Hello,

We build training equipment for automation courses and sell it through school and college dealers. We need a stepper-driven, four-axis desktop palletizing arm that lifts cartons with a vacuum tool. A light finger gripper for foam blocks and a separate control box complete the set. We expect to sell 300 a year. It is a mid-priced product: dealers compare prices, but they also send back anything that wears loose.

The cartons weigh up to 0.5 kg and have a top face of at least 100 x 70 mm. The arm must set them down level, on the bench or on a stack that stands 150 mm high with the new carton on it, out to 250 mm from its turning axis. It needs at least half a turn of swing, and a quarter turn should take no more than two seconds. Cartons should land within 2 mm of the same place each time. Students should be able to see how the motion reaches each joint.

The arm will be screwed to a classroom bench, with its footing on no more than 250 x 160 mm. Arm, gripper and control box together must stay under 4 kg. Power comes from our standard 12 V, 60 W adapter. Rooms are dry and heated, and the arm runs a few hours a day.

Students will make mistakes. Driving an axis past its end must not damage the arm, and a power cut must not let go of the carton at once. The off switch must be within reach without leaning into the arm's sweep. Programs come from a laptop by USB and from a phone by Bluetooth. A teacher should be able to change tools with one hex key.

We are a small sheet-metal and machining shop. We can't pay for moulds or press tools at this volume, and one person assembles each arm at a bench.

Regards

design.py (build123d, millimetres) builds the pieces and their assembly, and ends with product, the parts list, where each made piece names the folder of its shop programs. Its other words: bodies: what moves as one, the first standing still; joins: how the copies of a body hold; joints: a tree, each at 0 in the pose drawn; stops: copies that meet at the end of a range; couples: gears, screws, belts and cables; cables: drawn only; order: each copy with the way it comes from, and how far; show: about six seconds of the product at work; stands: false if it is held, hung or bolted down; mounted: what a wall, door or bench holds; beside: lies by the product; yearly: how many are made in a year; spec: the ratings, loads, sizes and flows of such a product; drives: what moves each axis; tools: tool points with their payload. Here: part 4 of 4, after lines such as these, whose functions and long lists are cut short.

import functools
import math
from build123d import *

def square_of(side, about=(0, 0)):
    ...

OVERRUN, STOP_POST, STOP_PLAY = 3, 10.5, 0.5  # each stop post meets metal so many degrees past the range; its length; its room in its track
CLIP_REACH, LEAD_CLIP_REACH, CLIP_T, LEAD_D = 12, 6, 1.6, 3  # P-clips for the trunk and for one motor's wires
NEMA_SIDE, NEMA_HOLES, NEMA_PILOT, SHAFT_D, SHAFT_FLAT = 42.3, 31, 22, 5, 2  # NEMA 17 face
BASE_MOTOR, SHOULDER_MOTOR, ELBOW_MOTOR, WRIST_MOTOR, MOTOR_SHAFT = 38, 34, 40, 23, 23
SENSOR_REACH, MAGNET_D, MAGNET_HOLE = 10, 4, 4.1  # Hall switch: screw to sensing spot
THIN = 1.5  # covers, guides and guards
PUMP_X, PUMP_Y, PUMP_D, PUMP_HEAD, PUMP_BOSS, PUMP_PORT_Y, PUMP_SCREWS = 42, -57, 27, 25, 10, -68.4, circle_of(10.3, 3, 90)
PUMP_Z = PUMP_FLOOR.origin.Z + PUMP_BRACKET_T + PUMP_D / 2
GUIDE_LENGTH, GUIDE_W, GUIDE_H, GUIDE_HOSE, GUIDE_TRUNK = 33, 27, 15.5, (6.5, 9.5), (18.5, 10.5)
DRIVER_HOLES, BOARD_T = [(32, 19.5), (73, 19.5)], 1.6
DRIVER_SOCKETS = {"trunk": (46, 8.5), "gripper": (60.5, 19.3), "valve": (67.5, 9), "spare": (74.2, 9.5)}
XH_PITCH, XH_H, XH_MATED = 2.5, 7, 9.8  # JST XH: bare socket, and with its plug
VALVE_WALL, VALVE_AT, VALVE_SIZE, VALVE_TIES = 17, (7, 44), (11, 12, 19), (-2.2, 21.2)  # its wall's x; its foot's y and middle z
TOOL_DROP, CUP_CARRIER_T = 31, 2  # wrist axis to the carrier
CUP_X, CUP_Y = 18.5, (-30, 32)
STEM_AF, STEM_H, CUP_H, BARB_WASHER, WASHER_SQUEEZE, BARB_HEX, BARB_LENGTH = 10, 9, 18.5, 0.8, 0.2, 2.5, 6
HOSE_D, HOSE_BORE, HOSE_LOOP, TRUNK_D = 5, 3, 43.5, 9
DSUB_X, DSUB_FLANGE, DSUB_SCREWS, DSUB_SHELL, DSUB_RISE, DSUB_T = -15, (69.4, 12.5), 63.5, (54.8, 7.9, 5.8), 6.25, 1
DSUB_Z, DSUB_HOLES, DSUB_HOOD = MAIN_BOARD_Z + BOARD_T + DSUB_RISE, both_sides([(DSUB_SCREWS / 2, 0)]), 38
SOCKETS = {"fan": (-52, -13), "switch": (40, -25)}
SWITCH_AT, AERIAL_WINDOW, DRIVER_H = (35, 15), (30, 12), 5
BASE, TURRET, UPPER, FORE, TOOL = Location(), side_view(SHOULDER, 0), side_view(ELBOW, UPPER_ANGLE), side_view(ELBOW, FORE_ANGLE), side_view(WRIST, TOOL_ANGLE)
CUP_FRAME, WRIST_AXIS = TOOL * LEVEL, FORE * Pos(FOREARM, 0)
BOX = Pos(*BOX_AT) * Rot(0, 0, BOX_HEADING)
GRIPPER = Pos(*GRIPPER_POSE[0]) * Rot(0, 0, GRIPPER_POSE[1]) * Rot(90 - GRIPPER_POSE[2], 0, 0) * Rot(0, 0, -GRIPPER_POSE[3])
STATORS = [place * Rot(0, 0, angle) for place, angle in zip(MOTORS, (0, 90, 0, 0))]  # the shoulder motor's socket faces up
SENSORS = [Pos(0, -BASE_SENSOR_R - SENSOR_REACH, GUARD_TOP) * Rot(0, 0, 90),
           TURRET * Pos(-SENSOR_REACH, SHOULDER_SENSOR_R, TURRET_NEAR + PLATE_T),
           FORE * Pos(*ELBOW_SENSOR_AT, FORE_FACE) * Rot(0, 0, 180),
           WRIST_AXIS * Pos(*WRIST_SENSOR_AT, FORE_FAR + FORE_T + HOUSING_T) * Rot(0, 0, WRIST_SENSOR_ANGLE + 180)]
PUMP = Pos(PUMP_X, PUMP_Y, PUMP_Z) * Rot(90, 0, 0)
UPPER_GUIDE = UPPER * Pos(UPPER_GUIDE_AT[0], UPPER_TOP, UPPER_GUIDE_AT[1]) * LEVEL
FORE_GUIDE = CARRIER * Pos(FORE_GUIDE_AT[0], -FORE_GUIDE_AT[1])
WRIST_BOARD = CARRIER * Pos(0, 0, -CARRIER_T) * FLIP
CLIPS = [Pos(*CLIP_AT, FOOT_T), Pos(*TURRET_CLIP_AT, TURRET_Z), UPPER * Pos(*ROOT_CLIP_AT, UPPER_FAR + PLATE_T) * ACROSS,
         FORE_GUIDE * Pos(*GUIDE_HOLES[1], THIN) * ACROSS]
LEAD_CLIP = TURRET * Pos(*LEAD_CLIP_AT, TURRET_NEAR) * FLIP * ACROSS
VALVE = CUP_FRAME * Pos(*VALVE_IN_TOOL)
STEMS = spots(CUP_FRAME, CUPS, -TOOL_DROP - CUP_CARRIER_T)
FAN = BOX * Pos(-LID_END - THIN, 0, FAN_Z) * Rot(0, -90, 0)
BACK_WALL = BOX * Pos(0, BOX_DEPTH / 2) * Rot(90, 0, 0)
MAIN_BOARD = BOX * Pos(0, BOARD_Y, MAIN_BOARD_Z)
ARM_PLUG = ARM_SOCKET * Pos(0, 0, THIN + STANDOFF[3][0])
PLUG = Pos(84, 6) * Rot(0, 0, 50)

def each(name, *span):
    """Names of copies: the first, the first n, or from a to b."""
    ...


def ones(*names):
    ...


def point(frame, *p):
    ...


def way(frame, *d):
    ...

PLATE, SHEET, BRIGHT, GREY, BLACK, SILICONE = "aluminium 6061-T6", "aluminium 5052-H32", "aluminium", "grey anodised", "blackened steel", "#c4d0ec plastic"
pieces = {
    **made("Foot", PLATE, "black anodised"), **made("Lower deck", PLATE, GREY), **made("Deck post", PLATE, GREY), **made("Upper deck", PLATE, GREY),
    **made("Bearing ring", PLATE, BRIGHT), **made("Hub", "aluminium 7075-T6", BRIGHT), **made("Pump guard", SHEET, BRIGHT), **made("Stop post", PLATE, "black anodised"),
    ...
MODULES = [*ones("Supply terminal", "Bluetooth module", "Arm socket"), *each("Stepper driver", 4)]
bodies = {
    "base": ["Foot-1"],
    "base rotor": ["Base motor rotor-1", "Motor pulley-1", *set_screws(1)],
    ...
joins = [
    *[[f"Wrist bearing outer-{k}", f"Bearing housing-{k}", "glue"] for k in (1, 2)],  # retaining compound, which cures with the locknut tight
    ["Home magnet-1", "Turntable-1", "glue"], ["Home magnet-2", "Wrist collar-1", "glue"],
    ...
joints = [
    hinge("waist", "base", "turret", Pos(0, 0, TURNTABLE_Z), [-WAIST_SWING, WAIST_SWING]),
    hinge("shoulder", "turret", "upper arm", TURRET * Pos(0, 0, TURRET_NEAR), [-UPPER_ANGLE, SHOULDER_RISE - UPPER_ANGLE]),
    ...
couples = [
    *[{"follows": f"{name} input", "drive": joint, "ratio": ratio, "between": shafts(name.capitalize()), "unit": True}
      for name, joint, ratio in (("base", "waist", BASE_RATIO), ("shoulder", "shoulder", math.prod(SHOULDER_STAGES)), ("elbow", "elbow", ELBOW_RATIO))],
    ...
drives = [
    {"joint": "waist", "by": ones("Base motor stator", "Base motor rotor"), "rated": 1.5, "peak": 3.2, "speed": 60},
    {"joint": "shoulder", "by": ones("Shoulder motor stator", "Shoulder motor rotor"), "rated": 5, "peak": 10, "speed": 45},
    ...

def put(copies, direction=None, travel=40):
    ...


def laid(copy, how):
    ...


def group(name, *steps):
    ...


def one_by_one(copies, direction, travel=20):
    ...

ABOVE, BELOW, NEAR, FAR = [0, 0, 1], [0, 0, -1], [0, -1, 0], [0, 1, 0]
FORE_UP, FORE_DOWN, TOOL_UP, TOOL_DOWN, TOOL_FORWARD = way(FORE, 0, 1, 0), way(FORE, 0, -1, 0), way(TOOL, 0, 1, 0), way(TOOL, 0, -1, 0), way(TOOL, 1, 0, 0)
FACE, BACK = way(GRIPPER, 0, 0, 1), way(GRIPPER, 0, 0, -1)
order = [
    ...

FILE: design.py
    group("cup tool", put("Cup carrier-1"), put("Tool bracket-1", TOOL_UP, 10), put(each("Cup carrier screw", 4), TOOL_DOWN, 12), put(each("Cup carrier nut", 4), TOOL_UP, 8),
          *[put(f"@cup pair {k}", TOOL_DOWN, 25) for k in (1, 2)], put(each("Stem nut", 4), TOOL_UP, 10), put("Front hose-1", TOOL_FORWARD, 10)),
    put("@cup tool", TOOL_DOWN, 25), put(each("Tool screw", 2), NEAR, 10),
    laid("Feed hose-1", "threaded"),  # bent by hand and pushed on its two barbs
    *[group(f"jaw {k}", put(jaw), put(f"Jaw tip-{k}", FACE, 8), put(each("Tip screw", 2 * k - 1, 2 * k), BACK, 10), put(each("Tip nut", 2 * k - 1, 2 * k), FACE, 6))
      for k, jaw in enumerate(ones("Idler jaw", "Driven jaw"), 1)],
    group("gripper", put("Gripper frame-1"), put(each("Gripper motor washer", 2), BACK, 5), put(ones("Gripper motor", "Gripper motor shaft"), BACK),
          put(each("Gripper motor screw", 2), BACK, 30), put("@jaw 2", FACE, 15), put("Jaw screw, thread lock-1", way(GRIPPER, 0, -1, 0), 10),
          *one_by_one(["Jaw bush-1", "@jaw 1", "Pivot washer-1", "Pivot screw, thread lock-1"], FACE, 15)),
    put("@gripper", ABOVE, 50), put("Gripper plug-1", ABOVE, 10),
    group("main board", put("Main board-1"), put(MODULES, ABOVE, 15), put(each("Driver heat sink", 4), ABOVE, 10)),
    group("lid", put("Controller lid-1"), put(each("Clinch nut", 5, 8), way(BOX, 1, 0, 0), 5), put("Fan-1", way(BOX, -1, 0, 0), 10), put(each("Fan screw", 4), way(BOX, -1, 0, 0), 15)),
    group("controller", put("Controller tray-1"), *[{"put": each("Clinch nut", k, k + 1), "path": [[0, 0, -3], way(BOX, x, 0, 0)]} for k, x in ((1, 30), (3, -30))],
          put(each("Rubber foot", 4), BELOW, 5), put(each("Board post", 4), ABOVE),
          put(each("Board post screw", 4), BELOW, 10), put("Power switch-1", way(BOX, 0, 1, 0), 20),
          {"put": ["@main board"], "path": [[0, 0, 1.5], way(BOX, 0, -DSUB_SHELL[2] - 0.1, 0), [0, 0, 1], way(BOX, 125, 0, 0)]},
          put(each("Jack screw", 2), way(BOX, 0, 1, 0), 10), put(each("Board post screw", 5, 8), ABOVE, 30),
          put("@lid", ABOVE, 55), put(each("Lid screw", 4), ABOVE, 10)),
    put("@controller", ABOVE, 60), put("Arm plug-1", way(BOX, 0, 1, 0), 10), put(each("Plug screw", 2), way(BOX, 0, 1, 0), 10),
]


# ---------------------------------------------------------------- cables and the long hose
def lead(d, finish, *stops):
    """stops: (body, frame, point) or (body, frame, point, direction); without a direction it heads from the stop before to the next."""
    at = [Vector(point(frame, *p)) for _, frame, p, *_ in stops]
    heading = lambda k: sum(((at[n + 1] - at[n]).normalized() for n in (k - 1, k) if 0 <= n < len(at) - 1), Vector()).normalized()
    return {"d": d, "finish": finish, "through": [[body, list(at[k]), way(frame, *own[0]) if own else list(heading(k))] for k, (body, frame, _, *own) in enumerate(stops)]}


# Rails: 12 V 5 A from the adapter at the supply terminal, through the 5 A fuse and the latching power switch, which cuts every drive; 3.6 A are drawn at most.
#   12 V feeds four A4988 drivers (1.2 A rms a phase at most, with heat sinks in the fan's draught), the fan, the converter and, through a diode
#   that keeps USB power off this rail, the controller module.
#   5.3 V 1.5 A from the TPS5430 feeds the pump (MOSFET on the main board) and the wrist board (a MOSFET for the valve, a ULN2003LV for the gripper motor).
#   5 V 0.1 A from the controller module feeds the drivers' logic, the Bluetooth module and the four Hall home switches.
# The trunk starts in the arm's D-sub plug and has 37 cores, AWG 26 and 1 across: four for each motor, two that feed all four home switches,
# one for each switch's signal, two for the pump, seven for the wrist board and six kept free for brakes. They make 7 mm, and 9 with their wrap. It is clipped once to every link, with a loop for each joint's whole range;
# the elbow's loop is free to rise out of the upper arm's guide.
# No axis has a brake or an encoder; the shoulder homes first, fully raised. The drivers stay on while the controller restarts.
# Air: pump, long hose, valve, feed hose, then the four cup stems in a row. Only current vents the cups: with its coil off,
# the valve joins them to the pump, whose flaps keep the vacuum.
RED, ORANGE, YELLOW, GREEN, BLUE, WHITE, DARK = (f"{colour} plastic" for colour in ("#c8302c", "#ee8a3c", "#dcc93a", "#3a9a58", "#3438a8", "white", "black"))
ALONG, PLUG_TOP = (1, 0, 0), BOARD_T + XH_MATED
CORE, SWITCH_LEAD, MOTOR_LEAD = 1, 1.8, 2.5
guide_stops = lambda body, guide, y, z, ways=(ALONG, ALONG): [(body, guide, (x * GUIDE_LENGTH / 2, y, z), way) for x, way in zip((-1, 1), ways)]
clip_stops = lambda body, k, way: [(body, CLIPS[k], (-CLIP_REACH, way * y, TRUNK_D / 2 + 1), (0, way, 0)) for y in (-5, 5)]
motor_socket = lambda body, k, length, y=0: (body, STATORS[k], (-NEMA_SIDE / 2 - 4, y, 3 - length), ALONG)
switch_end = lambda body, k, side: (body, SENSORS[k], (SENSOR_REACH - 3, side * 2.5, 1.5), (0, -side, 0))
board_plug = lambda name, x, way: ("forearm", WRIST_BOARD, (DRIVER_SOCKETS[name][0] + x, DRIVER_SOCKETS[name][1], PLUG_TOP), (0, 0, way))
AT_BASE, AT_TURRET, AT_LOOP = ("base", BASE, (-57, 44, 12)), ("turret", BASE, (-34, -2, 91)), ("turret", BASE, (-68, -33, 105))
AT_ROOT, AT_ELBOW, AT_WRIST = ("upper arm", UPPER, (-121, 18, 37)), ("forearm", FORE, (17, 32, 14)), ("forearm", FORE, (116, 28, 8))
cables = [
    lead(TRUNK_D, "black rubber",  # its run from the controller to the foot lets the box stand outside the arm's sweep
         ("base", ARM_PLUG, (0, 0, DSUB_HOOD - 9), (0, 0, 1)), ("base", ARM_PLUG, (0, 0, DSUB_HOOD + 2), (0, 0, 1)), ("base", BASE, (-8, 290, 12), (0, 1, -0.2)),
         ("base", BASE, (32, 330, 4.6), ALONG), ("base", BASE, (72, 290, 4.6), (0, -1, 0)), ("base", BASE, (20, 235, 4.6), (-0.9, -0.45, 0)),
         ("base", BASE, (-54, 115, 4.6), (-0.1, -1, 0)), ("base", BASE, (-56, 76, 11.5), (0, -1, 0.1)), *clip_stops("base", 0, -1),
         ("base", BASE, (-102, 14, 26), (-1, 0.25, 0.25)), ("base", BASE, (-156, 72, 42), (-0.15, 1, 0.2)), ("base", BASE, (-102, 112, 66), (0.85, -0.4, 0.3)),  # the waist's loop
         ("turret", BASE, (-42, 48, 84), (0.4, -0.85, 0.35)), *clip_stops("turret", 1, -1),
         (*AT_LOOP, (-1, 0, 0.15)), ("turret", BASE, (-118, 15, 113), (-0.2, 1, 0.25)), ("turret", BASE, (-84, 44, 149), (0.8, -0.45, 0.4)),  # the depth of the shoulder's loop
         ("upper arm", BASE, (-22, -34, 148), (0.95, -0.25, -0.2)), *clip_stops("upper arm", 2, 1),
         ("upper arm", UPPER, (-84, 29, 40), (1, 0.35, 0.15)), *guide_stops("upper arm", UPPER_GUIDE, *GUIDE_TRUNK),
         ("upper arm", UPPER, (37, 49, 28), (0.45, 0.05, -0.9)), ("forearm", FORE, (-13, 50, 4), (0.7, -0.6, -0.35)),
         *guide_stops("forearm", FORE_GUIDE, GUIDE_TRUNK[0], THIN + TRUNK_D / 2 + 1), (*AT_WRIST, (1, -0.05, -0.25))),
    lead(HOSE_D, SILICONE,
         ("base", BASE, (PUMP_X - 6, PUMP_PORT_Y, PUMP_Z), (-1, 0, 0)), ("base", BASE, (-34, PUMP_PORT_Y, 58), (-1, 0, 0)),
         ("base", BASE, (-57, -55, 58), (-0.75, 0.65, 0)), ("base", BASE, (-82, -20, 53), (-0.1, 1, -0.1)), ("base", BASE, (-60, 0, 56), (1, -0.1, 0.25)),  # slack
         ("turret", BASE, (-37, -25, 78), (0.2, -0.55, 0.8)), ("turret", BASE, (-30, -43, 106), (0.45, -0.5, 0.75)), ("upper arm", UPPER, (-140, -8, 60), (1, -0.2, 0.2)),
         ("upper arm", UPPER, (-117, -13.5, 62.5), (1, -0.2, 0)), ("upper arm", UPPER, (-98, -5, 61), (0.45, 0.9, -0.1)), ("upper arm", UPPER, (-87, 19, 57), (0.55, 0.8, -0.2)),
         ("upper arm", UPPER, (-52, 35, 55), (1, 0.15, 0)), *guide_stops("upper arm", UPPER_GUIDE, *GUIDE_HOSE, (ALONG, (1, -0.3, -0.05))),
         ("upper arm", UPPER, (60, 10, 63), (-0.05, -0.85, -0.5)), ("forearm", FORE, (24, 40, 43), (0.15, -0.55, -0.85)),
         *guide_stops("forearm", FORE_GUIDE, *GUIDE_HOSE, ((1, 0.2, -0.25), (1, -0.3, 0.2))),
         ("forearm", FORE, (106, 56, 75), (0.9, 0.4, -0.05)), ("tool", FORE, (133, 52, 48), (0.4, -0.65, -0.6)),
         ("tool", VALVE, (0, 0, VALVE_SIZE[2] + 10), (0, 0, -1)), ("tool", VALVE, (0, 0, VALVE_SIZE[2] + 4), (0, 0, -1))),
    *[lead(CORE, colour, ("base", MAIN_BOARD, (SOCKETS["fan"][0], SOCKETS["fan"][1] + side, BOARD_T + XH_H), (0, 0, 1)),
           ("base", BOX, (-57, side - 8, 38), (-0.5, 0.8, -0.3)), ("base", FAN, (7, side - 3, 0), (0, 0, 1))) for colour, side in ((RED, -1.2), (DARK, 1.2))],
    *[lead(1.8, RED, ("base", MAIN_BOARD, (SOCKETS["switch"][0] + side, SOCKETS["switch"][1], 0), (0, 0, -1)), ("base", BOX, (38 + side, -10, SWITCH_AT[1]), (0, 1, 0)),
           ("base", BACK_WALL, (SWITCH_AT[0] + side, SWITCH_AT[1], 17.1), (0, 0, -1))) for side in (-2.4, 2.4)],

    # base
    lead(MOTOR_LEAD, DARK, AT_BASE, ("base", BASE, (-43, 5, 30)), ("base", BASE, (-42, -28, 56)), motor_socket("base", 0, BASE_MOTOR)),
    *[lead(CORE, colour, AT_BASE, ("base", BASE, (-20, 25, 37 + k), (1, 0.1, 0)), ("base", BASE, (19, 22, 37 + k), (1, -0.6, 0)), *slack, ("base", PUMP, (0, y, -58), way))
      for k, (colour, slack, y, way) in enumerate((
          (RED, [("base", BASE, (32, -3, 36), (0.2, -1, 0)), ("base", BASE, (44, -17, 37), (1, -0.1, 0.2)), ("base", BASE, (51, -3, 42), (-0.1, 1, 0.3))], -8, (-1, 0, 0)),
          (DARK, [("base", BASE, (28, 5, 53), (0.4, -0.6, 0.7))], 8, ALONG)))],
    lead(SWITCH_LEAD, GREEN, AT_BASE, ("base", BASE, (-34, 0, 42)), ("base", BASE, (-29, -28, 75), (0.2, -0.6, 0.7)), ("base", BASE, (-18, -37, 78), (1, -0.1, 0)),
         switch_end("base", 0, 1)),
    # shoulder and elbow
    *[lead(CORE, colour, AT_LOOP, ("turret", BASE, (-42, -28, 106 - 1.2 * k), (0.85, 0.45, -0.2)), ("turret", BASE, (-20, -15, 98 - k), (1, 0.15, -0.2)),
           ("turret", LEAD_CLIP, (x - LEAD_CLIP_REACH, 0, LEAD_D / 2 + 1 + z), (0, 1, 0)), ("turret", TURRET, (16 + x, -30 - x, 11 + z), (0.7, 0.6, -0.2)),
           ("turret", TURRET, (21 + x, -14, 13 + z), (0.2, 1, 0)), ("turret", TURRET, (28 + x, 8, 12 + z), (0.5, 0.85, -0.1)), motor_socket("turret", 1, SHOULDER_MOTOR, 2 * k - 3))
      for k, (colour, (x, z)) in enumerate(zip((WHITE, RED, GREEN, DARK), square_of(CORE)))],
    lead(SWITCH_LEAD, GREEN, AT_TURRET, ("turret", TURRET, (-29, -5, 15)), ("turret", TURRET, (-22, 13, 22.5), (0.5, 0.85, 0.1)), ("turret", TURRET, (-9, 24.5, 22.5), ALONG),
         ("turret", SENSORS[1], (SENSOR_REACH - 4, 2.5, 1.5), (0.7, -0.7, 0))),
    *[lead(CORE, colour, AT_ROOT, ("upper arm", UPPER, (-120, 1 - k, 42 + 1.5 * k), (0.3, -0.95, 0.1)), ("upper arm", UPPER, (-104, -9 - k, 44 + 1.5 * k), ALONG),
           motor_socket("upper arm", 2, ELBOW_MOTOR, 3 - 2 * k)) for k, colour in enumerate((GREEN, YELLOW, GREEN, RED))],
    # forearm and wrist
    *[lead(CORE, colour, AT_ELBOW, ("forearm", FORE, (25 - 0.6 * k, 25, 39 - 1.2 * k), (0.05, -0.85, 0.5)),
           ("forearm", FORE, (34 + 1.5 * k, 0.4 * k - 4, 42 - 1.2 * k), (0.85, -0.35, -0.3)), board_plug("trunk", XH_PITCH * (k - 3), -1))
      for k, colour in enumerate((RED, ORANGE, YELLOW, GREEN, BLUE, WHITE, YELLOW))],
    lead(SWITCH_LEAD, DARK, AT_ELBOW, ("forearm", FORE, (27, 18, 24), (0.1, -1, 0)), switch_end("forearm", 2, -1)),
    lead(MOTOR_LEAD, DARK, ("forearm", FORE, (70, 29, 18)), ("forearm", FORE, (58, 14, 3), (-0.3, -0.9, -0.3)), motor_socket("forearm", 3, WRIST_MOTOR)),
    lead(SWITCH_LEAD, DARK, AT_WRIST, ("forearm", FORE, (140, 22, 0.5)), switch_end("forearm", 3, -1)),
    *[lead(CORE, DARK, board_plug("valve", side, 1), ("forearm", FORE, (66 + side, -5, 19), (0, 0, -1)), ("forearm", FORE, (67 + side, 10, 11), (0.1, 1, 0)),
           ("forearm", FORE, (90, 29, 15 + side), (1, 0, -0.25)), (*AT_WRIST, (1, 0, -0.25)), ("tool", VALVE, (-14, 48, 28 + side), (0.9, 0.4, 0.1)),
           ("tool", VALVE, (5, 22, 34 + side), (0.4, -0.9, 0)), ("tool", VALVE, (12 + side, -4, 29), (0, -0.7, -0.7)),
           ("tool", VALVE, (4.5, side / 2 - 4.5, VALVE_SIZE[2]), (-0.5, 0, -0.85))) for side in (-XH_PITCH / 2, XH_PITCH / 2)],
    # the spare gripper's lead, unplugged
    *[lead(1.1, colour, ("base", GRIPPER, (1.2 * k - 2.4, 17.5, -9), (-0.4, 1, 0)), ("base", GRIPPER, (-17, 19 + 0.8 * k, -10), (-1, -0.25, 0)),
           ("base", GRIPPER, (-40 - 1.1 * k, -5, -9), (0.1, -1, 0)), ("base", BASE, (73 - 1.2 * k, -116, 1.5), (-0.5, 0.85, 0)), ("base", BASE, (72 - 0.8 * k, -80, 3 + k), (0.5, 1, 0.4)),
           ("base", BASE, (90, -49, 19 + 1.1 * k), (0, 1, 0)), ("base", PLUG, (-7.4, 1.3 * k - 2.6, 2), ALONG)) for k, colour in enumerate((YELLOW, ORANGE, RED, RED, BLUE))],
]

# Two copies that meet OVERRUN past each end of a range.
stops = [{"joint": joint["name"], "at": end + side * OVERRUN, "between": pair}
         for joint, pairs in zip(joints, ([[f"Stop screw-{k}", f"Guard screw-{k}"] for k in (1, 2)],
                                          [["Stop post-1", "Turret near plate-1"]] * 2, [["Stop post-2", "Forearm plate-1"]] * 2,
                                          [[f"Stop post-{k}", "Collar screw, thread lock-1"] for k in (3, 4)]))
         for end, side, pair in zip(joint["range"], (-1, 1), pairs)]

product = {
    "name": "Four-axis stepper palletizing robot arm", "yearly": 300,
    "pieces": pieces, "bodies": bodies, "joins": joins, "joints": joints, "stops": stops, "couples": couples, "drives": drives, "order": order, "cables": cables,
    "tools": [{"on": "Cup carrier-1", "at": point(CUP_FRAME, 0, sum(CUP_Y) / 2, -TOOL_DROP - CUP_CARRIER_T - STEM_H - CUP_H), "payload_kg": 0.5}],
    "stands": False, "mounted": ["Foot-1"], "beside": ones("Gripper frame", "Controller tray"),  # four M5 screws hold the foot to the bench
    "show": [
        {"move": {"shoulder": -3.5, "elbow": 0, "wrist": 0.5}, "seconds": 0.6},
        {"move": {"shoulder": 45, "elbow": -5, "wrist": -43}, "seconds": 1.2},
        {"move": {"waist": -90}, "seconds": 1.3},
        {"move": {"shoulder": 22, "elbow": -38, "wrist": 13}, "seconds": 1},
        {"move": {"shoulder": 50, "elbow": -10, "wrist": -43}, "seconds": 0.9},
        {"move": {"waist": 0, "shoulder": 0, "elbow": 0, "wrist": 0}, "seconds": 1.5}],
    "spec": {"grams": 3550,
             "volts": 12, "watts": 60,  # the adapter's rating
             "flows": [{"of": "air", "bar": -0.5, "in": point(STEMS[0], 0, 0, -STEM_H - 4), "out": point(VALVE, 0, 0, VALVE_SIZE[2] + 7), "bore": 1.8}]},
}
